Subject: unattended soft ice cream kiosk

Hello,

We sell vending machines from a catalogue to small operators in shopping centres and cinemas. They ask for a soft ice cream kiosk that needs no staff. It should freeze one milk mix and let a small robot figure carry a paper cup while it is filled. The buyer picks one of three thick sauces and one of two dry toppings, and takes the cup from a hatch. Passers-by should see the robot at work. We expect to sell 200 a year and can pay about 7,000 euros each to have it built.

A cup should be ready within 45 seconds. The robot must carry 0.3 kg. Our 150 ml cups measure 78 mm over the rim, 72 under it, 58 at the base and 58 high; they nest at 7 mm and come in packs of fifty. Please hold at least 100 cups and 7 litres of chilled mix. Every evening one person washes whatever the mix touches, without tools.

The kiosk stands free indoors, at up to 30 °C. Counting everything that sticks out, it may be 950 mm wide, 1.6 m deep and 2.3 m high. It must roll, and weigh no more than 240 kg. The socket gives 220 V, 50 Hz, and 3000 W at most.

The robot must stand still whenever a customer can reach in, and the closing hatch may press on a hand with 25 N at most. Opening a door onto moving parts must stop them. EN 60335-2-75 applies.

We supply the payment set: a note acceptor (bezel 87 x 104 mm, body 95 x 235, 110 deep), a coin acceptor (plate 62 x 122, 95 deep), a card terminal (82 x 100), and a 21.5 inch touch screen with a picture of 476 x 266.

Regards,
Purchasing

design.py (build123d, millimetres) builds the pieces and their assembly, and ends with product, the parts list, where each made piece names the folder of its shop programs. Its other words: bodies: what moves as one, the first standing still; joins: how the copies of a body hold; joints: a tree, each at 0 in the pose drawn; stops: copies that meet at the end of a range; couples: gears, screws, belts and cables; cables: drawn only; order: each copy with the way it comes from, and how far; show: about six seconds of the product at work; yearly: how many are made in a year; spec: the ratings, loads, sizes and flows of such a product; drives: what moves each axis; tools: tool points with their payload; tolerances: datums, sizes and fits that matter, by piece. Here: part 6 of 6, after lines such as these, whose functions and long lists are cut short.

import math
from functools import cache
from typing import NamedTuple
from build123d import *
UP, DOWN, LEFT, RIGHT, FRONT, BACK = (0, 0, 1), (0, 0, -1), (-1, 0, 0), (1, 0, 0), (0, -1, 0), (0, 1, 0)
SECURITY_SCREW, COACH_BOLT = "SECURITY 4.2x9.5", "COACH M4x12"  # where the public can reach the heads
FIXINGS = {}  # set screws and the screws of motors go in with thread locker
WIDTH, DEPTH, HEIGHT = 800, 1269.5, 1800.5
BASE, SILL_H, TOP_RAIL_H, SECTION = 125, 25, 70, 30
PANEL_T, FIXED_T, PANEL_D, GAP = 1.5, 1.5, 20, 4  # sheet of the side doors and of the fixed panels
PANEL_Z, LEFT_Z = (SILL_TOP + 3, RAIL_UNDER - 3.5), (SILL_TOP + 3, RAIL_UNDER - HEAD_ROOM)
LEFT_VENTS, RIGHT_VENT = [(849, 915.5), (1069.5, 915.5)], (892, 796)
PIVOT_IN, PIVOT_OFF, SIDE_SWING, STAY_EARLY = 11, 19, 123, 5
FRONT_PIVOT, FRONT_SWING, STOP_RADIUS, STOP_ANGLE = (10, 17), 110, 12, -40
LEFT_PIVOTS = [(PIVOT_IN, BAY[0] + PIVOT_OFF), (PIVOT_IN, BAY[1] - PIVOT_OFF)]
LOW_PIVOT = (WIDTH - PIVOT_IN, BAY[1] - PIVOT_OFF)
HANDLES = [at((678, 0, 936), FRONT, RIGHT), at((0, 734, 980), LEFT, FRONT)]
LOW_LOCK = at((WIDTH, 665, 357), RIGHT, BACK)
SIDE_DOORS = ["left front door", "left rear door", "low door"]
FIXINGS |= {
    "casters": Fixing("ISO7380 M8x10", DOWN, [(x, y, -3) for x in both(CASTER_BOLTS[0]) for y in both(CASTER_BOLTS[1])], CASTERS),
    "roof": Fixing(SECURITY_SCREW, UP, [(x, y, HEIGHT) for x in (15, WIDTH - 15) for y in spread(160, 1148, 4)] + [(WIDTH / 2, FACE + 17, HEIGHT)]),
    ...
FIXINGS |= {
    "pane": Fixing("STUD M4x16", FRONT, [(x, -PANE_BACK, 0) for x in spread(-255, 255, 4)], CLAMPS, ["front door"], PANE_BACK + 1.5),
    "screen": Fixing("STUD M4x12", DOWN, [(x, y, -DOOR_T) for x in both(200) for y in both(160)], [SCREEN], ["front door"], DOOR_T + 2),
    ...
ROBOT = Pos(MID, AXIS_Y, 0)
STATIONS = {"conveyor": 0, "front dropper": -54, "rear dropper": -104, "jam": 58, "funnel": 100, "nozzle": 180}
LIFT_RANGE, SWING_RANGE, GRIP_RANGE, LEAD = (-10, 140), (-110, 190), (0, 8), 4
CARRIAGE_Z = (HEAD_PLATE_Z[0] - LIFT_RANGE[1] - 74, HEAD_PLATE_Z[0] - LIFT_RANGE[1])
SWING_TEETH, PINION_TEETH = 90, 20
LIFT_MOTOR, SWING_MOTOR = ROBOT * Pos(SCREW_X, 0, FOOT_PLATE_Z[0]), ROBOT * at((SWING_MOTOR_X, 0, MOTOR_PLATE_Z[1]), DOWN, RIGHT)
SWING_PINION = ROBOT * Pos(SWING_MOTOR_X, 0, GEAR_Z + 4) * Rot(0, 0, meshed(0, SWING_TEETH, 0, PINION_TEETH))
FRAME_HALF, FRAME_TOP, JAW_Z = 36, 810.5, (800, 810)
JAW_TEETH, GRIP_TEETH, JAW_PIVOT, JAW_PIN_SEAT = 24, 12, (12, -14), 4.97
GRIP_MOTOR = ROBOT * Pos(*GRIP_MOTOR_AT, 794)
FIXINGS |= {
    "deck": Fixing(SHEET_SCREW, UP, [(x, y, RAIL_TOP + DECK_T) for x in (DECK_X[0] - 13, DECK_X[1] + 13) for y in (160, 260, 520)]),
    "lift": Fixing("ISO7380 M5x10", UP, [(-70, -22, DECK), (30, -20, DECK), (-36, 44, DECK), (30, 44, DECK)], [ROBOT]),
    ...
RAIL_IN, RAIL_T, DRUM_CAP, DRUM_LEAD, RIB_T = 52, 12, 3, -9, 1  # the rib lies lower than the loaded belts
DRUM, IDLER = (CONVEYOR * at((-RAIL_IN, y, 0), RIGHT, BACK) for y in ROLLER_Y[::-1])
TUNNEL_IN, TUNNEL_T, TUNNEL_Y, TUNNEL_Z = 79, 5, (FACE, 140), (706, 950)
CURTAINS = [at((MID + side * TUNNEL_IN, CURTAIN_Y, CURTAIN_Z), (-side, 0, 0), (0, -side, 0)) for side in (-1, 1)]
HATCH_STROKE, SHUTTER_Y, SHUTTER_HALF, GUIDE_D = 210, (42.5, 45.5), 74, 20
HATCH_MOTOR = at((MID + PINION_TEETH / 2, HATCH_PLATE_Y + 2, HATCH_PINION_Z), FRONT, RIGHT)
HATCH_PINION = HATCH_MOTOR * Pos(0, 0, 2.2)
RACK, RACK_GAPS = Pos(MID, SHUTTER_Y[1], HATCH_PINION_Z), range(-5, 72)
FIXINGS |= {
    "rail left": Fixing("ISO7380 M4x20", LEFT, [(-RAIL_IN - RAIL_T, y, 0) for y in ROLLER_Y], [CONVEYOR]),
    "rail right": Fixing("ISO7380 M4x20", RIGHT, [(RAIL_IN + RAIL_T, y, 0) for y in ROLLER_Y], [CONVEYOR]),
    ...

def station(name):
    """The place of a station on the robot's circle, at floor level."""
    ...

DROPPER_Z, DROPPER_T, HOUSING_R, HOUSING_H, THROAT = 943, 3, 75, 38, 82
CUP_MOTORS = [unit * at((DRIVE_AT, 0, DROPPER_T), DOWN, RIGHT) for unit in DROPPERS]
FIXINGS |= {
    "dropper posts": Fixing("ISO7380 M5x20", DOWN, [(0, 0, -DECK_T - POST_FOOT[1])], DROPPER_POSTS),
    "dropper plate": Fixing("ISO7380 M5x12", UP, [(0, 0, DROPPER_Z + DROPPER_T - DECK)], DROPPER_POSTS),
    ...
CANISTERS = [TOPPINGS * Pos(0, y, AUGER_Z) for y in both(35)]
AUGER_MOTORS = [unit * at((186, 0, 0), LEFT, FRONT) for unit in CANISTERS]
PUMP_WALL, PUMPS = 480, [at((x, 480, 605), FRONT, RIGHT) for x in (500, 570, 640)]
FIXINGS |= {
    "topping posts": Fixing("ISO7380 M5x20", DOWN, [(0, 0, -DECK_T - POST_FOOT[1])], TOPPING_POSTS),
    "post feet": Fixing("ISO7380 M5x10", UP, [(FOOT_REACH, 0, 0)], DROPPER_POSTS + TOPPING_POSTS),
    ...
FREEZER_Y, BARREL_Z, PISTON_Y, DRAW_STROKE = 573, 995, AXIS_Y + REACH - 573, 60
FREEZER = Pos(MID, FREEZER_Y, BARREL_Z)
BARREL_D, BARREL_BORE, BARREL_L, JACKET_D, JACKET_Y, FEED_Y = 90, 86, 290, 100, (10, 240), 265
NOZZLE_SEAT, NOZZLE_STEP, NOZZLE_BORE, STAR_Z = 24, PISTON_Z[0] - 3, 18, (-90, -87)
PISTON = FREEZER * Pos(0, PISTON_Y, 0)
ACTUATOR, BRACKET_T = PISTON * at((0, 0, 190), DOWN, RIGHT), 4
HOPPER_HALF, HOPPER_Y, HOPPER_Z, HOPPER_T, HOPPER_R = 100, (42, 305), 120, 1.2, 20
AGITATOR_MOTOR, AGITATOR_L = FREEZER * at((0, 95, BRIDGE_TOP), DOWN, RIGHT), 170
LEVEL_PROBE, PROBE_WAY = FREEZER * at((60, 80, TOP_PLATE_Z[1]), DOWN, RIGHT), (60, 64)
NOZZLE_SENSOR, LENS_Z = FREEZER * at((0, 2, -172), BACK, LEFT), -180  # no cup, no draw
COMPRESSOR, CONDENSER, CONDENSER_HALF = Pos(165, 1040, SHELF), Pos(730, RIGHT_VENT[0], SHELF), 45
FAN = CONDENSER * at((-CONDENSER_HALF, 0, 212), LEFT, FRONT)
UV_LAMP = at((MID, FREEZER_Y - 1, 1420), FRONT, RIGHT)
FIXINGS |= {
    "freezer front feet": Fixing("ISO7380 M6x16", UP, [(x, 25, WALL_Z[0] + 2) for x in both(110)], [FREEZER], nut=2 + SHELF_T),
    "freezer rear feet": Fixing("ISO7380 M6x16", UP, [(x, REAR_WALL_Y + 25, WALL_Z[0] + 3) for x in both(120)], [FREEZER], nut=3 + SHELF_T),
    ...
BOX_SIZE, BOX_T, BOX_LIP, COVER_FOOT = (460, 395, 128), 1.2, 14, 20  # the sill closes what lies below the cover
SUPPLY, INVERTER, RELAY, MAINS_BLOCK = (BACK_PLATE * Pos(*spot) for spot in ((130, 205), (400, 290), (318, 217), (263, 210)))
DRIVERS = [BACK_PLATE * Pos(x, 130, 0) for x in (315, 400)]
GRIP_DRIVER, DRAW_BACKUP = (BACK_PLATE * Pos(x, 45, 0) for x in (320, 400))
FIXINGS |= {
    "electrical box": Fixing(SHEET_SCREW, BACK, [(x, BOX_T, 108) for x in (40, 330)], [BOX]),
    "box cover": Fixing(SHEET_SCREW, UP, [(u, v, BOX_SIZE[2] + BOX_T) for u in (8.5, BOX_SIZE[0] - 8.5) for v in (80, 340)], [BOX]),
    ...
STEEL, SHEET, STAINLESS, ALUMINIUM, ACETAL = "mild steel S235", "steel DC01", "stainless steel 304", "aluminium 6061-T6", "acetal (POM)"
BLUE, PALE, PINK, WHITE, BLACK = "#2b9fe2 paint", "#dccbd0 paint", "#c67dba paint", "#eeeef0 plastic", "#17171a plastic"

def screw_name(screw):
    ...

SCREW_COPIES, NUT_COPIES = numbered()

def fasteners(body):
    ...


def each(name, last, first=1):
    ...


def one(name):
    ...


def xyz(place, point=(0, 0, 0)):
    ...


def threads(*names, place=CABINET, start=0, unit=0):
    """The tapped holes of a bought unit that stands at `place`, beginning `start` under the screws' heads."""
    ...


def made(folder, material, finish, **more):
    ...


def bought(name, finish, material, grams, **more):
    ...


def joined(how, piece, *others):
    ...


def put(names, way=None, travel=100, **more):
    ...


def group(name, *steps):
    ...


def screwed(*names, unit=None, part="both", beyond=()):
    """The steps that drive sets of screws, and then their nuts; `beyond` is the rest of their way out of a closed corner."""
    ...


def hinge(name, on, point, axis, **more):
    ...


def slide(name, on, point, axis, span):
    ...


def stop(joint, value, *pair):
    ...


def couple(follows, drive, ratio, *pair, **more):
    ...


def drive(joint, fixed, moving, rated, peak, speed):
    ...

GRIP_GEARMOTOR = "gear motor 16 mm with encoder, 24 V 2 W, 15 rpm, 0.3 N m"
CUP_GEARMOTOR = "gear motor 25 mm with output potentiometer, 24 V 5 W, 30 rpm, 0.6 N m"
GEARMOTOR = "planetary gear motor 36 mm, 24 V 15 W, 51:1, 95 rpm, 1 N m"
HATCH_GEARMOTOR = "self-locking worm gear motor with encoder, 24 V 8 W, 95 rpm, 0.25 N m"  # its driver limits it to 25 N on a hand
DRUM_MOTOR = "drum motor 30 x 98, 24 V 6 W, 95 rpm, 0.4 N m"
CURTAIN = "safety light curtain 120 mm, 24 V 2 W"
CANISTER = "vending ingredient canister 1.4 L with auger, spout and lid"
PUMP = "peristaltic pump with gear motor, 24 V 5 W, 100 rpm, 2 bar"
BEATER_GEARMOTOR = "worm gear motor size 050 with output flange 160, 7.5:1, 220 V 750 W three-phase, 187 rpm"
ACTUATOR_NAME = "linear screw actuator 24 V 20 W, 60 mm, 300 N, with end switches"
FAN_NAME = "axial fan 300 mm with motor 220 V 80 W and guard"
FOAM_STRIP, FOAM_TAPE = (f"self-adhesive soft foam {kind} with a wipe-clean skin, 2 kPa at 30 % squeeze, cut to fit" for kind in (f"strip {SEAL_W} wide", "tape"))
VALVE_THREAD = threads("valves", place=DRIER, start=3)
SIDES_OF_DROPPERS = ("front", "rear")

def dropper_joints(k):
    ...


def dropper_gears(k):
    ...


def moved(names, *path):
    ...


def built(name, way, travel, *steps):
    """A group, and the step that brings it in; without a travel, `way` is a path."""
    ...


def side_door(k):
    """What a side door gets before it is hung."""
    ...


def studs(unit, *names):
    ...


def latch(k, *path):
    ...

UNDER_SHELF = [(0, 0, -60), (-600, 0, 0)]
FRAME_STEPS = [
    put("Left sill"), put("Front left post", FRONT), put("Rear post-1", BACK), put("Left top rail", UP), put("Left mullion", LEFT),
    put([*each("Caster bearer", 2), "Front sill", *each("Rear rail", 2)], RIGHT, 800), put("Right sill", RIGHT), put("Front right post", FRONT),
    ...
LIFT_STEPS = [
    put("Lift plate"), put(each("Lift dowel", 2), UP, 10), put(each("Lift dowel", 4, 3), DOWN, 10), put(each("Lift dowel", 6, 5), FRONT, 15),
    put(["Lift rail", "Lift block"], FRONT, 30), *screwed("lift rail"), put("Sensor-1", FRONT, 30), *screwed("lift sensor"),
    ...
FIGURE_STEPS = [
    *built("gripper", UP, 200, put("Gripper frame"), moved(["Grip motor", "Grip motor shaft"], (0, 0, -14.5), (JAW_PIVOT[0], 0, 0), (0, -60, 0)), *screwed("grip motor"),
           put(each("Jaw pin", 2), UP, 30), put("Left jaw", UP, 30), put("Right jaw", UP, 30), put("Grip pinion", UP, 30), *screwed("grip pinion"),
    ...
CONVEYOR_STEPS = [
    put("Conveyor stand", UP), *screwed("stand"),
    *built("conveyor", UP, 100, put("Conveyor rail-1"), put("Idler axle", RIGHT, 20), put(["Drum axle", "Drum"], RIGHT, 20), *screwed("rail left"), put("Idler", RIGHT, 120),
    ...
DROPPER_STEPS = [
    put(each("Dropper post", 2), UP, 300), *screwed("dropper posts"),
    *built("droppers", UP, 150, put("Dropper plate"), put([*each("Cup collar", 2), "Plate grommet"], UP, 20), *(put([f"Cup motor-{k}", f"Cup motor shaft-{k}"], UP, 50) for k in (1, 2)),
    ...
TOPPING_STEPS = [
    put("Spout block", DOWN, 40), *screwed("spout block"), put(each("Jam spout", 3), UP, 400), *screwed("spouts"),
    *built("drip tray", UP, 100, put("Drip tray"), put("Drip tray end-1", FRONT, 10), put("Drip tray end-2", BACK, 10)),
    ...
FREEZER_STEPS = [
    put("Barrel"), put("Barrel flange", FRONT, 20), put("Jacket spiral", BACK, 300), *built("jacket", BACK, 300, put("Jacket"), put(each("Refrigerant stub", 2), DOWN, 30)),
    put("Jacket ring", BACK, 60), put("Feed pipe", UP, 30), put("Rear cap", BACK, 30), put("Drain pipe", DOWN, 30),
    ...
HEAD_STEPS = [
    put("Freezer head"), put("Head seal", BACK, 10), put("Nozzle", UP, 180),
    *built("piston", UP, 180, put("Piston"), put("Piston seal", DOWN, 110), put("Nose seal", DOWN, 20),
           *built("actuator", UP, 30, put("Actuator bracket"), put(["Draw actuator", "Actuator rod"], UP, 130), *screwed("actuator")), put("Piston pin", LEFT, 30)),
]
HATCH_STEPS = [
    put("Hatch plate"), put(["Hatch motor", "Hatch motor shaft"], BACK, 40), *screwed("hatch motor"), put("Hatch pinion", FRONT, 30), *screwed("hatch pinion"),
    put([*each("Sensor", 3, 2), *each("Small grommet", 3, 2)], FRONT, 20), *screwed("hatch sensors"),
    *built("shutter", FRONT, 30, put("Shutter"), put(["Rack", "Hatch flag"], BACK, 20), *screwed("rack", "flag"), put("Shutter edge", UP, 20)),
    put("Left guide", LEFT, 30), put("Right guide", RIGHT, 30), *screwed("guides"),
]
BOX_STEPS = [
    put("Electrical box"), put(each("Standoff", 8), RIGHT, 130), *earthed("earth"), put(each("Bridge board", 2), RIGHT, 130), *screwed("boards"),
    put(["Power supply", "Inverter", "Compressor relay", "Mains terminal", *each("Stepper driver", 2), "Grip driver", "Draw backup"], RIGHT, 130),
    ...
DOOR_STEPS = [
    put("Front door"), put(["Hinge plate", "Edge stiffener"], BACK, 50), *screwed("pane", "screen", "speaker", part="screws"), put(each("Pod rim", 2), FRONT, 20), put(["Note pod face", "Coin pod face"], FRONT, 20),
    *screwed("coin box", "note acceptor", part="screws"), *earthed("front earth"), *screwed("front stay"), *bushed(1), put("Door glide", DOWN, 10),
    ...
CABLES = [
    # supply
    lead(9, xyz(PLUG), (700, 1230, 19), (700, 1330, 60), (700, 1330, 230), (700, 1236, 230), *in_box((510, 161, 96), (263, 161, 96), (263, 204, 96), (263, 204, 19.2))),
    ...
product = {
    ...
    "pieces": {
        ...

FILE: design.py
        "Column": made("column", STAINLESS, "stainless steel"),
        "Swing gear": made("swing_gear", "steel C45", "blackened steel"),
        "Swing pinion": made("swing_pinion", "brass C360", "brass"),
        "Deck bush": made("deck_bush", ACETAL, BLACK),
        "Robot foot": made("robot_foot", "ABS", WHITE),
        "Gripper frame": made("gripper_frame", "PA12", "grey plastic"),
        "Jaw pin": {"bought": "ISO2338 5x24"},
        "Left jaw": made("left_jaw", "PA12", WHITE),
        "Right jaw": made("right_jaw", "PA12", WHITE),
        "Grip pinion": made("grip_pinion", "brass C360", "brass"),
        "Grip motor": bought(GRIP_GEARMOTOR, "steel", "steel", 32, threads=threads("grip motor", place=GRIP_MOTOR, start=3)),
        "Grip motor shaft": bought(GRIP_GEARMOTOR, "steel", "steel", 1.3),
        "Gripper cover": made("gripper_cover", STAINLESS, "stainless steel"),
        "Left shell": made("left_shell", "PA12", "#a8306e paint"),
        "Right shell": made("right_shell", "PA12", "#a8306e paint"),
        "Side disc": made("side_disc", "ABS", WHITE),
        "Chest bezel": made("chest_bezel", "PA12", "#eeeef0 paint"),
        "Robot head": made("robot_head", "PA12", "#eeeef0 paint"),
        "Crest": made("crest", "PA12", "#eeeef0 paint"),
        "Magnet": {"bought": "MAGNET 6x3"},
        "Visor": made("visor", "acrylic", "#1c2030 plastic"),
        "Eye": made("eye", "acrylic", "#6db4ff plastic"),
        "Eye board": made("eye_board", "FR4", "green plastic"),
        "Conveyor rail": made("conveyor_rail", ACETAL, WHITE),
        "Conveyor bed": made("conveyor_bed", STAINLESS, "stainless steel"),
        "Belt rib": made("belt_rib", "acrylic", WHITE),
        "Conveyor stand": made("conveyor_stand", STAINLESS, "stainless steel"),
        "Idler axle": made("idler_axle", STAINLESS, "stainless steel"),
        "Drum axle": bought(DRUM_MOTOR, "steel", "steel", 80, threads=threads("rail left", "rail right", place=DRUM, start=RAIL_T)[1::2]),
        "Idler": made("idler", ACETAL, WHITE),
        "Drum": bought(DRUM_MOTOR, "steel", "steel", 240),
        "Belt": bought("endless food-grade PU belt 48 x 1.5 x 470", "black rubber", "TPU", 38),
        "Tunnel leg": made("tunnel_leg", "aluminium 6063-T6", "aluminium"),
        "Tunnel shield": made("tunnel_shield", "acrylic", "clear"),
        "Tunnel side": made("tunnel_side", "acrylic", "clear"),
        "Tunnel roof": made("tunnel_roof", "acrylic", "clear"),
        "Tunnel floor": made("tunnel_floor", "acrylic", "clear"),
        "Serving tray": made("serving_tray", STAINLESS, "stainless steel"),
        "Serving tray end": made("serving_tray_end", STAINLESS, "stainless steel"),
        "Light curtain": bought(CURTAIN, "aluminium", "aluminium", 50),
        "Curtain cap": bought(CURTAIN, BLACK, "ABS", 5, threads=threads("curtains", place=CURTAINS[0], start=TUNNEL_T)[1:]),
        "Hatch plate": made("hatch_plate", STAINLESS, "stainless steel"),
        "Left guide": made("left_guide", "PC", "clear"),
        "Right guide": made("right_guide", "PC", "clear"),
        "Shutter": made("shutter", "PC", "clear"),
        "Shutter edge": bought("hollow edge profile 6 x 15 for 3 mm sheet", "black rubber", "rubber EPDM", 9),
        "Hatch flag": made("hatch_flag", STEEL, "blackened steel"),
        "Rack": made("rack", "steel C45", "blackened steel"),
        "Hatch pinion": made("hatch_pinion", "brass C360", "brass"),
        "Hatch motor": bought(HATCH_GEARMOTOR, "steel", "zinc", 190, threads=threads("hatch motor", place=HATCH_MOTOR, start=2)),
        "Gearmotor": bought(GEARMOTOR, "steel", "steel", 270, threads=threads("auger motors", place=AUGER_MOTORS[0], start=2)),
        "Hatch motor shaft": bought(HATCH_GEARMOTOR, "steel", "steel", 6),
        "Gearmotor shaft": bought(GEARMOTOR, "steel", "steel", 6),
        "Dropper post": made("dropper_post", "aluminium 6063-T6", "aluminium"),
        "Post foot": made("post_foot", ALUMINIUM, "aluminium"),
        "Dropper plate": made("dropper_plate", STAINLESS, "stainless steel"),
        "Dropper housing": made("dropper_housing", ACETAL, BLACK),
        "Cup cam": made("cup_cam", "PA12", WHITE),
        "Ring gear": made("ring_gear", ACETAL, WHITE),
        "Cup pinion": made("cup_pinion", "brass C360", "brass"),
        "Cup motor": bought(CUP_GEARMOTOR, "steel", "steel", 90, threads=threads("cup motor", place=CUP_MOTORS[0], start=DROPPER_T)),
        "Cup motor shaft": bought(CUP_GEARMOTOR, "steel", "steel", 2.7),
        "Cup collar": made("cup_collar", STAINLESS, "chrome"),
        "Guide ring": made("guide_ring", ACETAL, WHITE),
        "Cup tube": made("cup_tube", "acrylic", "clear"),
        "Cup sensor": bought("photoelectric cup sensor 24 V NPN, self-adhesive", BLACK, "ABS", 8),
        "Front cups": bought("stack of 22 paper cups, 150 ml", "#efece2 paper", "card", 110, prop=True),
        "Rear cups": bought("stack of 27 paper cups, 150 ml", "#efece2 paper", "card", 135, prop=True),
        "Topping post": made("topping_post", "aluminium 6063-T6", "aluminium"),
        "Topping shelf": made("topping_shelf", STAINLESS, "stainless steel"),
        "Canister": bought(CANISTER, "#ddd8d4 plastic", "PP", 170, threads=threads("canisters", place=CANISTERS[0], start=2)),
        "Canister lid": bought(CANISTER, WHITE, "PP", 20),
        "Auger": bought(CANISTER, WHITE, "PP", 15),
        "Funnel": made("funnel", STAINLESS, "chrome"),
        "Funnel arm": made("funnel_arm", STAINLESS, "stainless steel"),
        "Jam spout": made("jam_spout", STAINLESS, "chrome"),
        "Spout block": made("spout_block", ALUMINIUM, "aluminium"),
        "Drip tray": made("drip_tray", STAINLESS, "stainless steel"),
        "Drip tray end": made("drip_tray_end", STAINLESS, "stainless steel"),
        "Nozzle tray": made("nozzle_tray", STAINLESS, "stainless steel"),
        "Nozzle tray end": made("nozzle_tray_end", STAINLESS, "stainless steel"),
        "Pump bracket": made("pump_bracket", STAINLESS, "stainless steel"),
        "Jam pump": bought(PUMP, WHITE, "ABS", 190),
        "Pump rotor": bought(PUMP, BLACK, "acetal (POM)", 10),
        "Hose clamp": bought("stepless one-ear hose clamp 11.8, band 5 x 0.5", "stainless steel", STAINLESS, 1),
        "Jam bottle": bought("sauce bottle 1.5 L with pierced cap", "#ddd8d4 plastic", "PP", 110),
        "Bulkhead": made("bulkhead", STAINLESS, "stainless steel"),
        "Bulkhead seal": bought(FOAM_TAPE, "black rubber", "foam", 8),
        "UV lamp": bought("UV-C lamp T5 8 W in a shielded 24 V fitting", WHITE, "aluminium", 260, threads=threads("uv lamp", place=UV_LAMP, start=1)),
        "Freezer front wall": made("freezer_front_wall", STAINLESS, "stainless steel"),
        "Nozzle sensor": bought("photoelectric cup sensor with background suppression, 24 V NPN", BLACK, "ABS", 8, threads=threads("nozzle sensor", place=NOZZLE_SENSOR, start=2)),
        "Freezer rear wall": made("freezer_rear_wall", SHEET, "grey paint"),
        "Barrel": made("barrel", STAINLESS, "stainless steel"),
        "Barrel flange": made("barrel_flange", STAINLESS, "stainless steel", threads=threads("head studs", place=FREEZER, start=82)),
        "Jacket spiral": made("jacket_spiral", STAINLESS, "stainless steel"),
        "Jacket": made("jacket", STAINLESS, "stainless steel"),
        "Jacket ring": made("jacket_ring", STAINLESS, "stainless steel"),
        "Refrigerant stub": made("refrigerant_stub", "copper", "copper"),
        "Cold casing": made("cold_casing", STAINLESS, "stainless steel"),
        "Insulation": bought("two-part polyurethane resin, poured in place, which foams to 38 kg/m3", "#e6d9a0 plastic", "foam", 700),
        "Feed pipe": made("feed_pipe", STAINLESS, "stainless steel"),
        "Rear cap": made("rear_cap", STAINLESS, "stainless steel"),
        "Drain pipe": made("drain_pipe", STAINLESS, "stainless steel"),
        "Shaft seal": bought("V-ring seal VA 25, food grade", "black rubber", "rubber FKM", 3),
        "Beater shaft": made("beater_shaft", STAINLESS, "stainless steel"),
        "Beater pin": made("beater_pin", STAINLESS, "stainless steel"),
        "Beater spoke": made("beater_spoke", STAINLESS, "stainless steel"),
        "Beater helix": made("beater_helix", STAINLESS, "stainless steel"),
        "Scraper": made("scraper", ACETAL, WHITE),
        "Scraper spring": made("scraper_spring", STAINLESS, "stainless steel"),
        "Beater drive": bought(BEATER_GEARMOTOR, "#3a6ea5 paint", "aluminium", 13500),
        "Beater drive shaft": bought(BEATER_GEARMOTOR, "steel", "steel", 700),
        "Drive socket": made("drive_socket", STAINLESS, "stainless steel"),
        "Drive key": bought("parallel key DIN 6885 A 8 x 7 x 50", "steel", "steel", 21),
        "Socket washer": bought("shaft end washer 8.4 x 32 x 2.5", "zinc steel", "steel", 15),
        "Freezer head": made("freezer_head", ACETAL, BLACK),
        "Head seal": {"bought": "ORING 95x3", "material": "silicone"},
        "Hand nut": bought("star knob 40 mm, M8", "#c9c9c4 plastic", "PA6", 25, threads=[{"male": False, "d": 8, "pitch": 1.25, "from": [0, 0, 0], "to": [0, 0, 21]}]),
        "Piston": made("piston", STAINLESS, "stainless steel"),
        "Nose seal": {"bought": "ORING 13x3", "material": "silicone"},
        "Piston seal": {"bought": "ORING 23x3", "material": "silicone"},
        "Piston pin": bought("quick-release detent pin 5 x 20", "stainless steel", STAINLESS, 5),
        "Nozzle": made("nozzle", ACETAL, WHITE),
        "Actuator bracket": made("actuator_bracket", STAINLESS, "stainless steel"),
        "Draw actuator": bought(ACTUATOR_NAME, "aluminium", "aluminium", 480, threads=threads("actuator", place=ACTUATOR, start=BRACKET_T)),
        "Actuator rod": bought(ACTUATOR_NAME, "chrome", "steel", 110),
        "Hopper": made("hopper", STAINLESS, "stainless steel"),
        "Hopper end": made("hopper_end", STAINLESS, "stainless steel"),
        "Hopper coil": made("hopper_coil", "copper", "copper"),
        "Freezer top": made("freezer_top", STAINLESS, "stainless steel"),
        "Hopper bridge": made("hopper_bridge", STAINLESS, "stainless steel"),
        "Knurled nut": {"bought": "DIN466 M4", "finish": "stainless steel"},
        "Hopper lid": made("hopper_lid", STAINLESS, "stainless steel"),
        "Lid seal": made("lid_seal", "silicone", "#e8e4da plastic"),
        "Lid foam": made("lid_foam", "foam", "black rubber"),
        "Agitator shaft": made("agitator_shaft", STAINLESS, "stainless steel"),
        "Agitator seal": bought("V-ring seal VA 12, food grade", "black rubber", "rubber FKM", 1),
        "Agitator paddle": made("agitator_paddle", STAINLESS, "stainless steel"),
        "Level probe": bought("mix level and temperature probe 24 V", "stainless steel", STAINLESS, 30, threads=threads("level probe", place=LEVEL_PROBE, start=2)),
        "Air tube": made("air_tube", STAINLESS, "stainless steel"),
        "Air riser": made("air_riser", STAINLESS, "stainless steel"),
        "Compressor": bought("hermetic compressor R404A, 220 V 1100 W, with thermal cut-out and suction accumulator, on rubber mounts", "black paint", "steel", 17500),
        "Condenser": bought("air-cooled condenser 400 x 400 x 90, 3 kW", "aluminium", "aluminium", 6800, threads=threads("fan", place=CONDENSER, start=2)),
        "Condenser seal": bought("self-adhesive foam sealing strip 20 x 32", "black rubber", "foam", 25),
        "Condensate pan": bought("gastronorm pan GN 1/3-40", "stainless steel", STAINLESS, 520),
        "Fan": bought(FAN_NAME, "black paint", "steel", 1700),
        "Fan wheel": bought(FAN_NAME, "black paint", "steel", 500),
        "Drier": bought("filter drier 8 mm with bracket", "#2c66b8 paint", "steel", 250, threads=VALVE_THREAD),
        "Solenoid valve": bought("refrigerant solenoid valve 8 mm, normally closed, 24 V 8 W", "brass", "brass", 280, threads=VALVE_THREAD),
        "Expansion valve": bought("thermostatic expansion valve R404A", "brass", "brass", 300, threads=VALVE_THREAD),
        "Pressure regulator": bought("evaporator pressure regulator R404A, set to -2 C", "brass", "brass", 400, threads=VALVE_THREAD),
        "Bypass valve": bought("hot-gas bypass regulator R404A 2 kW, opens below 1.0 bar of suction", "brass", "brass", 400, threads=VALVE_THREAD),
        "Pressure switch": bought("high and low pressure switch R404A, cuts out at 28 bar (manual reset) and 0.3 bar, mechanical contact 250 V 16 A, 112 A locked rotor", WHITE, "ABS", 200, threads=VALVE_THREAD),
        "Electrical box": made("electrical_box", "galvanised steel DX51D", "zinc steel"),
        "Box cover": made("box_cover", "galvanised steel DX51D", "zinc steel"),
        "Entry plate": bought("snap-in cable entry plate with 48 membranes for 2 to 9 mm", "grey plastic", "TPE", 25),
        "DIN rail": bought("DIN rail 35 x 7.5 x 334", "zinc steel", "steel", 110),
        "Breaker": bought("residual-current circuit breaker 2-pole 230 V C16 30 mA", WHITE, "PA6", 200),
        "Contactor": bought("contactor 4-pole 18 A, 24 V coil", "grey plastic", "PA6", 350),
        "Safety relay": bought("two-zone safety relay 24 V, contacts 6 A", "#d8c020 plastic", "PA6", 190),
        "PLC": bought("PLC 24 V, 16 inputs, 2 encoder inputs, 4 analogue inputs, 32 transistor outputs, 2 pulse axes, RS-485", "#44484d plastic", "ABS", 550),
        "Terminals": bought("fused terminal block set 24 V, 4 x 4 A", "#2c66b8 plastic", "PA6", 80),
        "Power supply": bought("power supply 220 V to 24 V 14.6 A 350 W", "aluminium", "aluminium", 760, threads=threads("supply", place=SUPPLY, start=BOX_T)),
        "Inverter": bought("inverter 220 V 0.75 kW", "#44484d plastic", "ABS", 900, threads=threads("inverter", place=INVERTER, start=BOX_T)),
        "Mains terminal": bought("mains terminal block L, N, PE, 250 V 25 A, finger-safe", WHITE, "PA6", 25, threads=threads("mains block", place=MAINS_BLOCK, start=BOX_T)),
        "Compressor relay": bought("power relay 250 V 30 A for motors to 1.5 kW, mechanical contact, 24 V coil, with finger guard", BLACK, "PA6", 110, threads=threads("relay", place=RELAY, start=BOX_T)),
        "Stepper driver": bought("stepper driver 24 V 3 A", BLACK, "aluminium", 230, threads=threads("drivers", place=DRIVERS[0], start=BOX_T)),
        "Grip driver": bought("driver for a brushed motor, 24 V 2 A, limited to 0.36 A", BLACK, "aluminium", 50, threads=threads("grip driver", place=GRIP_DRIVER, start=BOX_T)),
        "Draw backup": bought("capacitor unit 24 V 0.5 F that runs an actuator out when the power goes", BLACK, "ABS", 150, threads=threads("draw backup", place=DRAW_BACKUP, start=BOX_T)),
        "Deck grommet": bought("cable grommet 18 x 2", "black rubber", "rubber", 1),
        "Plate grommet": bought("cable grommet 18 x 3", "black rubber", "rubber", 1),
        "Bulkhead grommet": bought("cable grommet 18 x 1", "black rubber", "rubber", 1),
        "Header grommet": bought("cable grommet 18 x 1.5", "black rubber", "rubber", 1),
        "Small grommet": bought("cable grommet 10 x 2", "black rubber", "rubber", 0.5),
        "Bridge board": made("bridge_board", "FR4", "green plastic"),
        "Earth lug": bought("earth ring terminal M4 with lock washer teeth", "zinc steel", "brass", 0.24),
        "Standoff": {"bought": "STANDOFF M3x8"},
        "Nut M4": {"bought": "ISO4032 M4"},
        "Nut M6": {"bought": "ISO7040 M6"},
        "Nut M8": {"bought": "ISO7040 M8"},
        **{screw_name(fixing.screw): {"bought": fixing.screw} for fixing in FIXINGS.values()},
        **{screw_name(fixing.screw): {"bought": f"{fixing.screw} A2", "finish": "stainless steel"} for fixing in FIXINGS.values() if fixing.screw.startswith("ISO")},
        **{screw_name(stud): {"bought": stud, "finish": BLUE} for stud in ("STUD M4x12", "STUD M4x16")},
        screw_name(SECURITY_SCREW): bought("security tapping screw 4.2x9.5, pan head with pin-in-hexalobular drive", "zinc steel", "steel", 1.7,
                                           threads=[{"male": True, "d": 4.2, "pitch": -1.4, "from": [0, 0, 0], "to": [0, 0, -9.5]}]),
        screw_name(COACH_BOLT): bought("square-neck coach bolt M4x12 A2", "stainless steel", STAINLESS, 2, threads=[{"male": True, "d": 4, "pitch": 0.7, "from": [0, 0, -2.4], "to": [0, 0, -12]}]),
        "Thumb screw M3x6": bought("knurled thumb screw DIN 653 M3x6 A2", "stainless steel", STAINLESS, 2.5, threads=[{"male": True, "d": 3, "pitch": 0.5, "from": [0, 0, 0], "to": [0, 0, -6]}]),
    },
    "bodies": {
        "frame": [],
        "left front door": ["Left front door-1", "Hinge bush-2", "Upper bush-2", "Front strip-1", "Left chamber seal-1", "Earth lug-1"] + fasteners("left front door"),
        "left rear door": ["Left rear door-1", "Door stiffener-1", "Hinge bush-3", "Upper bush-3", "Rear strip-1", "Filter seat-1", "Air filter-1", *each("Magnet", 12, 7), "Handle plate-2", "Earth lug-2"] + fasteners("left rear door"),
        "low door": ["Low door-1", "Hinge bush-4", "Upper bush-4", "Lock body-1", "Earth lug-3"] + fasteners("low door"),
        "front door": ["Hinge bush-1", "Upper bush-1", "Door glide-1", "Handle plate-1", "Front door-1", "Hinge plate-1", "Edge stiffener-1", "Apron seal-1", "Door bumper-1",
            "Door bumper-2", "Pod rim-1", "Pod rim-2", "Note pod face-1", "Coin pod face-1", "Note acceptor-1", "Coin acceptor-1", "Coin box-1",
            "Card reader base-1", "Card reader-1", "Card display-1", "Touch screen-1", "Computer-1", "Speaker-1", "Window pane-1",
            *each("Pane clamp", 4), "Hatch bezel-1", "Hatch sleeve-1", "Bezel inlay-1", "Bezel back-1", "Earth lug-4"] + fasteners("front door"),
        "front latch": ["Front lever-1", "Latch cam-1"] + fasteners("front latch"),
        "side latch": ["Handle lever-1", "Latch cam-2"] + fasteners("side latch"),
        "low latch": ["Lock plug-1", "Latch cam-3"] + fasteners("low latch"),
        "lift": ["Stepper-1", "Swing sensor-1", "Sensor nut-1", "Lift block-1", "Carriage-1", "Motor plate-1", "Lift flag-1", "Lead nut-1", "Swing bearing outer-1",
            "Swing bearing outer-2"] + fasteners("lift"),
        "lead screw": ["Lead screw-1"],
        "swing pinion": ["Stepper shaft-1", "Swing pinion-1"] + fasteners("swing pinion"),
        "swing": ["Swing bearing inner-1", "Swing bearing inner-2", "Bearing spacer-1", "Column-1", "Swing gear-1", "Robot foot-1", "Gripper frame-1", "Jaw pin-1",
            "Jaw pin-2", "Grip motor-1", "Gripper cover-1", "Left shell-1", "Right shell-1", "Side disc-1", "Side disc-2", "Chest bezel-1",
            "Robot head-1", "Crest-1", "Visor-1", "Eye-1", "Eye-2", "Eye board-1", "Small grommet-1", *each("Magnet", 6)] + fasteners("swing"),
        "grip": ["Left jaw-1"],
        "right jaw": ["Right jaw-1"],
        "grip pinion": ["Grip pinion-1", "Grip motor shaft-1"] + fasteners("grip pinion"),
        "idler": ["Idler-1"],
        "conveyor": ["Drum-1"],
        "hatch": ["Shutter-1", "Shutter edge-1", "Hatch flag-1", "Rack-1"] + fasteners("hatch"),
        "hatch pinion": ["Hatch pinion-1", "Hatch motor shaft-1"] + fasteners("hatch pinion"),
        "front auger": ["Gearmotor shaft-1", "Auger-1"],
        "rear auger": ["Gearmotor shaft-2", "Auger-2"],
        "agitator": ["Gearmotor shaft-3", "Agitator shaft-1", "Agitator seal-1", "Agitator paddle-1"] + fasteners("agitator"),
        "front cams": ["Cup cam-1"],
        "front cam 2": ["Cup cam-2"],
        "front cam 3": ["Cup cam-3"],
        "front cam 4": ["Cup cam-4"],
        "rear cams": ["Cup cam-5"],
        "rear cam 2": ["Cup cam-6"],
        "rear cam 3": ["Cup cam-7"],
        "rear cam 4": ["Cup cam-8"],
        "front ring": ["Ring gear-1"],
        "rear ring": ["Ring gear-2"],
        "front cup pinion": ["Cup pinion-1", "Cup motor shaft-1"] + fasteners("front cup pinion"),
        "rear cup pinion": ["Cup pinion-2", "Cup motor shaft-2"] + fasteners("rear cup pinion"),
        "jam pump 1": ["Pump rotor-1"],
        "jam pump 2": ["Pump rotor-2"],
        "jam pump 3": ["Pump rotor-3"],

        "beater": ["Beater shaft-1", "Beater helix-1", "Shaft seal-1", *each("Beater pin", 8), *each("Beater spoke", 8), *each("Scraper spring", 8), *each("Scraper", 4),
            "Beater drive shaft-1", "Drive socket-1", "Drive key-1", "Socket washer-1"] + fasteners("beater"),
        "draw": ["Piston-1", "Nose seal-1", "Piston seal-1", "Piston pin-1", "Actuator rod-1"],
        "fan": ["Fan wheel-1"],
    },
    "joins": [
        *joined("weld", "Left sill", "Front left post", "Rear post-1", "Left mullion", *each("Caster bearer", 2), "Floor pan"),
        *joined("weld", "Right sill", "Front right post", "Rear post-2", *each("Caster bearer", 2), "Floor pan", "Bottom strip"),
        *joined("weld", "Left top rail", "Front left post", "Rear post-1", "Left mullion"),
        *joined("weld", "Right top rail", "Front right post", "Rear post-2", "Top strip"),
        *joined("weld", "Front left post", "Front sill", "Plinth", "Header", "Header lip", "Left long rail"),
        *joined("weld", "Front right post", "Front sill", "Header", "Keeper", "Right long rail"),
        *(join for post in each("Rear post", 2) for join in joined("weld", post, *each("Rear rail", 2))),
        *joined("weld", "Left long rail", "Rear post-1", "Left mullion"), *joined("weld", "Rear post-2", "Right long rail", "Hinge lug"),
        *(join for rail in ("Left long rail", "Right long rail") for join in joined("weld", rail, *each("Cross tube", 3), "Freezer shelf")),
        *joined("weld", "Plinth", "Front sill", *each("Plinth cap", 2)), *joined("weld", "Header", "Header lip"),
        *joined("weld", "Right mullion", "Bottom strip", "Top strip", "Middle strip"), *joined("weld", "Middle strip", *each("Panel lug", 2)),
        *joined("press", "Right top rail", *each("Panel pin", 2)), *joined("press", "Vent panel", *each("Clinch nut", 2)),
        *joined("glue", "Left rear door", "Door stiffener"), *joined("weld", "Front door", "Hinge plate", "Edge stiffener"),
        *joined("glue", "Left front door", "Front strip", "Left chamber seal"), *joined("glue", "Left rear door", "Rear strip", "Filter seat"), *joined("magnet", "Filter seat", *each("Magnet", 12, 7)),
        *joined("glue", "Air filter", *each("Magnet", 12, 7)),
        *joined("glue", "Tall panel", "Right chamber seal"), *joined("glue", "Front door", "Apron seal"), *joined("glue", "Header", "Door gasket"), *joined("glue", "Bulkhead", "Bulkhead seal"),
        *joined("press", "Plinth", *each("Lower hinge pin", 2)), *joined("press", "Left sill", *each("Lower hinge pin", 4, 3)),
        *joined("press", "Right sill", "Lower hinge pin-5"), *joined("press", "Left top rail", *each("Upper hinge pin", 2)),
        *joined("press", "Header lip", "Short hinge pin-1"), *joined("press", "Hinge lug", "Short hinge pin-2"),
        *joined("press", "Front door", "Hinge bush-1", "Upper bush-1", *studs(0, "screen", "speaker", "front earth", "front stay"), *sum(SCREW_COPIES["pane"], [])),
        *(join for k, door in enumerate(SIDE_DOORS) for join in joined("press", door.capitalize(), f"Hinge bush-{2 + k}", f"Upper bush-{2 + k}", *studs(k, "door earths", "door stays"))),
        *joined("press", "Floor pan", *studs(0, "floor earths")), *joined("snap", "Front door", "Door glide"), *joined("snap", "Low door", "Lock body"),
        *joined("weld", "Front door", *each("Pod rim", 2)), *joined("weld", "Pod rim-1", "Note pod face"), *joined("weld", "Pod rim-2", "Coin pod face"),
        *joined("press", "Coin pod face", *studs(0, "coin box")), *joined("press", "Note pod face", *studs(0, "note acceptor")),
        *joined("glue", "Front door", *each("Door bumper", 2)), *joined("glue", "Hatch bezel", "Bezel inlay", "Hatch sleeve"),
        *joined("weld", "Sign face", "Sign rim", *each("Sign post", 4)), *joined("glue", "Sign face", "Cone light", "Cone lamp"),
        *joined("press", "Lift plate", *each("Lift dowel", 6)),
        *joined("press", "Carriage", *each("Swing bearing outer", 2)), *joined("press", "Column", "Swing bearing inner-2"),
        *joined("press", "Gripper frame", *each("Jaw pin", 2)),
        *([f"Magnet-{k + 1}", one(piece), "glue"] for k, piece in enumerate(("Left shell", "Side disc-1", "Right shell", "Side disc-2", "Robot head", "Crest"))),
        *([f"Magnet-{k + 1}", f"Magnet-{k}", "magnet"] for k in (1, 3, 5)), *joined("glue", "Shutter", "Shutter edge"),
        *joined("glue", "Robot head", "Visor"), *joined("glue", "Visor", *each("Eye", 2)), *joined("glue", "Conveyor bed", "Belt rib"),
        *joined("glue", "Tunnel shield", *each("Tunnel side", 2), "Tunnel roof"), *joined("glue", "Tunnel roof", *each("Tunnel side", 2)),
        *joined("glue", "Tunnel floor", *each("Tunnel side", 2)),
        *joined("weld", "Deck", "Apron"), *joined("weld", "Dropper plate", *each("Cup collar", 2)),
        *(join for k in (1, 2) for join in joined("glue", f"Cup tube-{k}", f"Cup collar-{k}", f"Cup sensor-{k}")),
        *([clamp, tail, "clamp"] for clamp, tail in zip(each("Hose clamp", 6), each("Jam spout", 3) + each("Jam pump", 3))),
        *joined("weld", "Funnel arm", "Funnel"), *joined("rests", "Floor pan", *each("Jam bottle", 3)), *joined("rests", "Freezer shelf", "Condensate pan"),
        *(join for tray in ("Drip tray", "Nozzle tray", "Serving tray") for join in joined("weld", tray, *each(f"{tray} end", 2)) + joined("rests", "Deck", tray)),
        *joined("weld", "Barrel", "Barrel flange", "Jacket spiral", "Jacket ring", "Feed pipe", "Rear cap", "Freezer front wall"), *joined("weld", "Jacket", "Barrel flange", "Jacket ring"),
        *joined("braze", "Jacket", *each("Refrigerant stub", 2)), *joined("weld", "Rear cap", "Drain pipe"), *joined("weld", "Freezer front wall", "Cold casing"),
        *joined("glue", "Cold casing", "Insulation"), *joined("glue", "Hopper lid", "Lid foam"), *joined("glue", "Condenser", "Condenser seal"),
        *joined("press", "Freezer rear wall", *studs(0, "reducer")), *joined("press", "Freezer top", *studs(0, "bridge")),
        *joined("weld", "Hopper", *each("Hopper end", 2), "Feed pipe", "Freezer top"), *joined("solder", "Hopper", "Hopper coil"),
        *joined("rests", "Feed pipe", "Air tube"), *joined("weld", "Air tube", "Air riser"),
        *joined("weld", "Agitator shaft", "Agitator paddle"), *joined("press", "Agitator shaft", "Agitator seal"),
        *joined("weld", "Beater shaft", *each("Beater spoke", 8), *each("Beater pin", 8)), *joined("weld", "Beater helix", *each("Beater spoke", 8)), *joined("press", "Beater shaft", "Shaft seal"),
        *joined("press", "Freezer head", "Nozzle"), *joined("snap", "Piston", "Piston pin"),
        *joined("snap", "Deck", *each("Deck grommet", 5)), *joined("snap", "Dropper plate", "Plate grommet"), *joined("snap", "Bulkhead", *each("Bulkhead grommet", 3)),
        *joined("snap", "Apron", "Bulkhead grommet-4"),
        *joined("snap", "Header", "Header grommet"), *joined("snap", "Gripper cover", "Small grommet-1"), *joined("snap", "Hatch plate", *each("Small grommet", 3, 2)),
        *joined("snap", "Hopper bridge", "Small grommet-4"), *joined("snap", "Electrical box", *each("Entry plate", 2)),
        *joined("press", "Electrical box", *each("Standoff", 8), *studs(0, "earth")), *joined("snap", "DIN rail", "Safety relay", "Breaker", "Contactor", "PLC", "Terminals"),
    ],
    "joints": [
        slide("lift", "frame", xyz(ROBOT, (0, 0, CARRIAGE_Z[0])), UP, LIFT_RANGE),
        hinge("lead screw", "frame", xyz(LIFT_MOTOR), UP),
        hinge("swing", "lift", xyz(ROBOT, (0, 0, CARRIAGE_Z[0])), UP, range=list(SWING_RANGE), after={"lift": 30}),
        hinge("swing pinion", "lift", xyz(SWING_PINION), UP),
        hinge("grip", "swing", xyz(ROBOT, (-JAW_PIVOT[0], JAW_PIVOT[1], JAW_Z[0])), DOWN, range=list(GRIP_RANGE)),
        hinge("right jaw", "swing", xyz(ROBOT, (*JAW_PIVOT, JAW_Z[0])), DOWN),
        hinge("grip pinion", "swing", xyz(GRIP_MOTOR), DOWN),
        hinge("conveyor", "frame", xyz(DRUM), RIGHT),
        hinge("idler", "frame", xyz(IDLER), RIGHT),
        slide("hatch", "frame", xyz(RACK), DOWN, (0, HATCH_STROKE)),
        hinge("hatch pinion", "frame", xyz(HATCH_PINION), FRONT),
        *dropper_joints(0), *dropper_joints(1),
        *(hinge(f"{side} auger", "frame", xyz(place), RIGHT) for side, place in zip(SIDES_OF_DROPPERS, AUGER_MOTORS)),
        *(hinge(f"jam pump {k + 1}", "frame", xyz(place), BACK) for k, place in enumerate(PUMPS)),
        slide("draw", "frame", xyz(PISTON), UP, (0, DRAW_STROKE)),
        hinge("beater", "frame", xyz(FREEZER), BACK),
        hinge("agitator", "frame", xyz(AGITATOR_MOTOR), UP),
        hinge("fan", "frame", xyz(FAN), LEFT),
        hinge("front door", "frame", (*FRONT_PIVOT, BASE), DOWN, range=[0, FRONT_SWING], after={"front latch": 90}),
        hinge("front latch", "front door", xyz(HANDLES[0]), BACK, holds_by=["Handle plate-1", "Front lever-1"]),
        hinge("left rear door", "frame", (*LEFT_PIVOTS[1], BASE), DOWN, range=[0, SIDE_SWING], after={"side latch": 90}),
        hinge("side latch", "left rear door", xyz(HANDLES[1]), LEFT, holds_by=["Handle plate-2", "Handle lever-1"]),
        hinge("left front door", "frame", (*LEFT_PIVOTS[0], BASE), UP, range=[0, SIDE_SWING], after={"side latch": 90, "left rear door": 60}),
        hinge("low door", "frame", (*LOW_PIVOT, BASE), UP, range=[0, SIDE_SWING], after={"low latch": 90}),
        hinge("low latch", "low door", xyz(LOW_LOCK), RIGHT, holds_by=["Lock body-1", "Lock plug-1"]),
    ],
    "stops": [
        stop("lift", LIFT_RANGE[0], "Motor plate", "Buffer"), stop("lift", LIFT_RANGE[1], "Carriage", "Lift head"),
        stop("hatch", 0, "Shutter edge", "Tunnel roof"), stop("hatch", HATCH_STROKE, "Shutter", "Hatch plate"),
        stop("draw", 0, "Piston", "Nozzle"), stop("draw", DRAW_STROKE, "Actuator rod", "Draw actuator"),
        stop("front door", 0, "Door bumper-1", "Header"), stop("front door", FRONT_SWING, "Front door", "Lower hinge pin-2"),
        stop("left front door", 0, "Left front door", "Left mullion"), stop("left front door", SIDE_SWING, "Left front door", "Front left post"),
        stop("left rear door", 0, "Left rear door", "Left front door"), stop("left rear door", SIDE_SWING, "Left rear door", "Rear post-1"),
        stop("low door", 0, "Low door", "Right mullion"), stop("low door", SIDE_SWING, "Low door", "Rear post-2"),
    ],
    "couples": [
        couple("lead screw", "lift", -360 / LEAD, "Lead screw", "Lead nut", unit=True),
        couple("swing pinion", "swing", -SWING_TEETH / PINION_TEETH, "Swing pinion", "Swing gear"),
        couple("right jaw", "grip", -1, "Right jaw", "Left jaw"),
        couple("grip pinion", "grip", -JAW_TEETH / GRIP_TEETH, "Grip pinion", "Left jaw"),
        {"follows": "idler", "drive": "conveyor", "between": ["Idler-1", "Drum-1"], "belt": "Belt-1"},
        couple("hatch pinion", "hatch", 360 / (math.pi * PINION_TEETH), "Hatch pinion", "Rack"),
        *dropper_gears(0), *dropper_gears(1),
    ],
    "drives": [
        drive("lift", "Lift motor", "Lead screw", 150, 250, 40),
        drive("swing", "Stepper", "Stepper shaft", 1.4, 1.9, 120),
        drive("grip", "Grip motor", "Grip motor shaft", 0.5, 0.9, 45),
        drive("conveyor", "Drum axle", "Drum", 0.4, 0.8, 570),
        drive("hatch", "Hatch motor", "Hatch motor shaft", 25, 27, 100),
        *(drive(f"{side} cams", f"Cup motor-{k + 1}", f"Cup motor shaft-{k + 1}", 0.25, 0.5, 360) for k, side in enumerate(SIDES_OF_DROPPERS)),
        *(drive(f"{side} auger", f"Gearmotor-{k + 1}", f"Gearmotor shaft-{k + 1}", 1, 2, 570) for k, side in enumerate(SIDES_OF_DROPPERS)),
        *(drive(f"jam pump {k}", f"Jam pump-{k}", f"Pump rotor-{k}", 0.2, 0.4, 600) for k in (1, 2, 3)),
        drive("draw", "Draw actuator", "Actuator rod", 300, 400, 25),
        drive("beater", "Beater drive", "Beater drive shaft", 30, 60, 1122),
        drive("agitator", "Gearmotor-3", "Gearmotor shaft-3", 1, 2, 570),
        drive("fan", "Fan", "Fan wheel", 0.3, 0.5, 8100),
    ],
    "tolerances": {"together": [["Lift head", "Lift plate"], ["Lift foot", "Lift plate"]]},  # their dowel holes are reamed with the screws tight
    "tools": [{"on": "Left jaw-1", "at": xyz(station("conveyor"), (0, 0, JAW_Z[1])), "payload_kg": 0.3}],
    # Supply rails, all behind the 16 A, 30 mA breaker; the box, the frame and each door have an earth stud and wire of their own:
    #   220 V 11 A, through three poles of the contactor: inverter (4.5 A) and its beater motor; and, through the compressor relay,
    #     compressor (5.5 A) and fan (0.4 A). The pressure switch's own contact lies in the compressor's live core, behind that relay.
    #     The barrel's solenoid is open until the inverter's current says that the ice cream is firm, the hopper's from 4 C at the probe down to 2 C;
    #     the compressor runs while either is open and then rests for 5 minutes at least; the regulator keeps the hopper's coil from freezing the mix.
    #     On the hopper's 80 W alone the bypass feeds hot gas to the suction line and holds it at 1.0 bar, over the cut-out and under the barrel's 1.5 bar;
    #     the hopper's expansion valve, whose bulb lies behind the tee, cools that gas, and the accumulator holds back liquid.
    #   24 V 14.6 A from the power supply, through the fused terminals:
    #     control, 4 A: PLC, safety relay, four proximity switches, three cup sensors, the encoders of grip and hatch, the droppers' potentiometers,
    #     light curtains, level probe, two solenoids, eye board, cone lamp;
    #     door, 4 A: computer, and from it screen, speaker, card terminal, note and coin acceptors; RS-485 to the PLC in the same cable;
    #     drives, 2 x 4 A, through the contactor's fourth pole: two stepper drivers (lift, swing; 1.7 A of 3 A), the grip driver (0.36 A) and two bridge boards
    #     (six channels of 2 A, the third limited to 0.36 A: a pump, conveyor, hatch, two droppers, draw; two augers, a spare, two pumps, agitator).
    #   Safety relay, first zone: the stop button and both door switches hold the contactor's coil, so each of them cuts every drive;
    #     the left rear door holds the left front door shut. When the power goes, the draw backup shuts the outlet through the second contacts
    #     of both door switches in series, so an open door stops the piston too.
    #   Second zone: the stepper drivers and the grip driver have power only while the hatch's upper switch sees it shut and the light curtain is clear,
    #     so the robot stands still whenever the public can reach in. The UV lamp (0.4 A) takes its plus from this zone too, through both
    #     lamp switches in series, which have no service position; the PLC only switches its minus. A lead of several cores is drawn as one cable
    "cables": CABLES,
    "order": [
        *FRAME_STEPS,
        *built("tall panel", RIGHT, 50, put("Tall panel"), put("Right chamber seal", LEFT, 50)), *screwed("tall panel"), put(["Stop box", "Stop glass"], RIGHT, 20), *screwed("stop box"),
        *built("deck", [(0, 0, 60), (0, 70, 0), (0, 0, 1500)], 0, *LIFT_STEPS, *built("deck sheet", UP, 200, put("Deck"), put("Apron", FRONT, 50)),
               *screwed("lift"), put(each("Deck grommet", 5), UP, 20),
               put(each("Post foot", 4), DOWN, 130), *screwed("post feet"), put("Bulkhead grommet-4", UP, 20),
               *CONVEYOR_STEPS, *FIGURE_STEPS, *DROPPER_STEPS, *TOPPING_STEPS),
        *screwed("deck"),
        *built("freezer", UP, 1300, *FREEZER_STEPS), *screwed("freezer rear feet", part="screws"),
        *screwed("freezer front feet", part="screws", beyond=[(0, 40, 0), (-500, 0, 0)]), *screwed("freezer front feet", "freezer rear feet", part="nuts", beyond=UNDER_SHELF),
        *built("bulkhead", [(0, -15, 0), (0, 0, 1200)], 0, put("Bulkhead"), put(["UV lamp", *each("Bulkhead grommet", 3)], FRONT, 20), *screwed("uv lamp")),
        moved("Bulkhead seal", (0, 30, 0), (0, 0, -120), (-850, 0, 0)), *screwed("bulkhead", beyond=[(0, -25, 0), (-300, 0, 0)]), *screwed("bulkhead foot", "head studs"),
        *built("head", [(0, -85, 0), (0, 0, 950)], 0, *HEAD_STEPS), *screwed("actuator bracket"), put(each("Hand nut", 4), FRONT, 25),
        *built("nozzle tray", [(0, 0, 5), (-500, 0, 0)], 0, put("Nozzle tray"), put("Nozzle tray end-1", LEFT, 10), put("Nozzle tray end-2", RIGHT, 10)),
        moved("Condensate pan", (0, 0, 20), (-560, 0, 0)),
        put("Compressor", UP, 1300), *screwed("compressor", part="screws"), *screwed("compressor", part="nuts", beyond=UNDER_SHELF),
        *built("condenser", [(-35, 0, 0), (0, 0, 1300)], 0, put("Condenser"), put(["Fan", "Fan wheel"], LEFT, 20), *screwed("fan")),
        *screwed("condenser", part="screws"), *screwed("condenser", part="nuts", beyond=[(0, 0, -60), (0, 650, 0)]),
        put("Condenser seal", RIGHT, 50), group("vent panel", put("Vent panel"), put(each("Clinch nut", 2), UP, 10)),
        put("@vent panel", turn={"at": [WIDTH - PANEL_D, RIGHT_VENT[0], PANEL_Z[1]], "axis": list(FRONT), "angle": 1.5}, path=[[0, 0, -8], [50, 0, 0]]), *screwed("vent panel"),
        *built("electrical box", [(0, 0, 17), (0, 620, 0)], 0, *BOX_STEPS), *screwed("electrical box", beyond=[(0, 0, 60), (150, 0, 0)]),
        moved("Box cover", (3, 0, 0), (0, 0, 28), (100, 0, 0)), *screwed("box cover"),
        *built("low door", RIGHT, 50, put("Low door"), *side_door(2), put(["Lock body", "Lock plug"], RIGHT, 40)),
        put("Lower hinge pin-5", DOWN, 45), moved("Short hinge pin-2", (0, 0, -45), (-850, 0, 0)), *latch(2, (-20, 0, 0), (0, -60, 0), (-800, 0, 0)),
        *built("hatch", FRONT, 150, *HATCH_STEPS), *screwed("hatch plate", beyond=[(0, 0, -60), (-480, 0, 0)]),
        *screwed("tunnel left", "tunnel right"), put("Tunnel roof", FRONT, 150),
        *built("serving tray", [(0, -45, 0), (-200, 0, 0), (0, -200, 0)], 0, put("Serving tray"), put("Serving tray end-1", LEFT, 10), put("Serving tray end-2", RIGHT, 10)),
        *(moved(f"Jam bottle-{k}", (0, 0, 22), (0, -450, 0)) for k in (3, 2, 1)),
        *built("front door", FRONT, 150, *DOOR_STEPS), put(each("Lower hinge pin", 2), DOWN, 45), put("Short hinge pin-1", UP, 30), *latch(0, (0, 90, 0), (0, 0, 900)),
        put("Sign back", FRONT, 100), *built("sign", FRONT, 100, put("Sign face"), put("Sign rim", BACK, 20), put(each("Sign post", 4), BACK, 70), put("Cone lamp", FRONT, 20), put("Cone light", FRONT, 20)),
        *screwed("sign"),
        *built("left front door", LEFT, 50, put("Left front door"), *side_door(0), put("Front strip", RIGHT, 20), put("Left chamber seal", RIGHT, 40)),
        *built("left rear door", LEFT, 50, put("Left rear door"), put("Door stiffener", RIGHT, 30), *side_door(1), put(["Handle plate-2", "Handle lever"], LEFT, 40), *screwed("side handle"),
               put("Rear strip", RIGHT, 30), put("Filter seat", RIGHT, 30), *built("air filter", RIGHT, 30, put("Air filter"), put(each("Magnet", 12, 7), LEFT, 10))),
        put(each("Lower hinge pin", 4, 3), DOWN, 45), put(each("Upper hinge pin", 2), UP, 100), *latch(1, (30, 0, 0), (0, 0, 900)),
        *built("rear panel", BACK, 50, put("Rear panel"), put("Gland", BACK, 20), put("Gland nut", FRONT, 20)), *screwed("rear panel"),
        put("Roof", UP, 300), *screwed("roof"), put("Mains plug", BACK, 100),
    ],
    "show": [
        {"move": {"lift": 30, "swing": 0}, "seconds": 0.3},
        {"move": {"swing": STATIONS["front dropper"]}, "seconds": 0.5},
        {"move": {"front cams": 180}, "seconds": 0.3},
        {"move": {"front cams": 0}, "seconds": 0.25},
        {"move": {"swing": STATIONS["nozzle"]}, "seconds": 0.8},
        {"move": {"lift": 80, "beater": 180, "agitator": 90, "fan": 360}, "seconds": 0.3},
        {"move": {"lift": 60, "draw": DRAW_STROKE, "beater": 450, "agitator": 220, "fan": 900}, "seconds": 0.4},
        {"move": {"lift": 30, "draw": 0, "beater": 720, "agitator": 360, "fan": 1440}, "seconds": 0.4},
        {"move": {"swing": STATIONS["funnel"]}, "seconds": 0.35},
        {"move": {"front auger": 360}, "seconds": 0.25},
        {"move": {"swing": STATIONS["jam"]}, "seconds": 0.25},
        {"move": {"jam pump 2": 360}, "seconds": 0.25},
        {"move": {"swing": 0}, "seconds": 0.5},
        {"move": {"lift": -6}, "seconds": 0.3},
        {"move": {"grip": GRIP_RANGE[1]}, "seconds": 0.2},
        {"move": {"conveyor": 340}, "seconds": 0.5},
        {"move": {"hatch": HATCH_STROKE}, "seconds": 0.6},
    ],
    "spec": {
        "grams": 240000, "volts": 220, "watts": 3000,
        "flows": [{"of": "milk mix", "bar": 0.5, "in": xyz(FREEZER, (0, FEED_Y, HOPPER_Z - 30)), "out": xyz(PISTON, (0, 0, sum(STAR_Z) / 2)), "open": {"draw": DRAW_STROKE}, "shut": {"draw": 0}, "bore": 8}],
    },
}
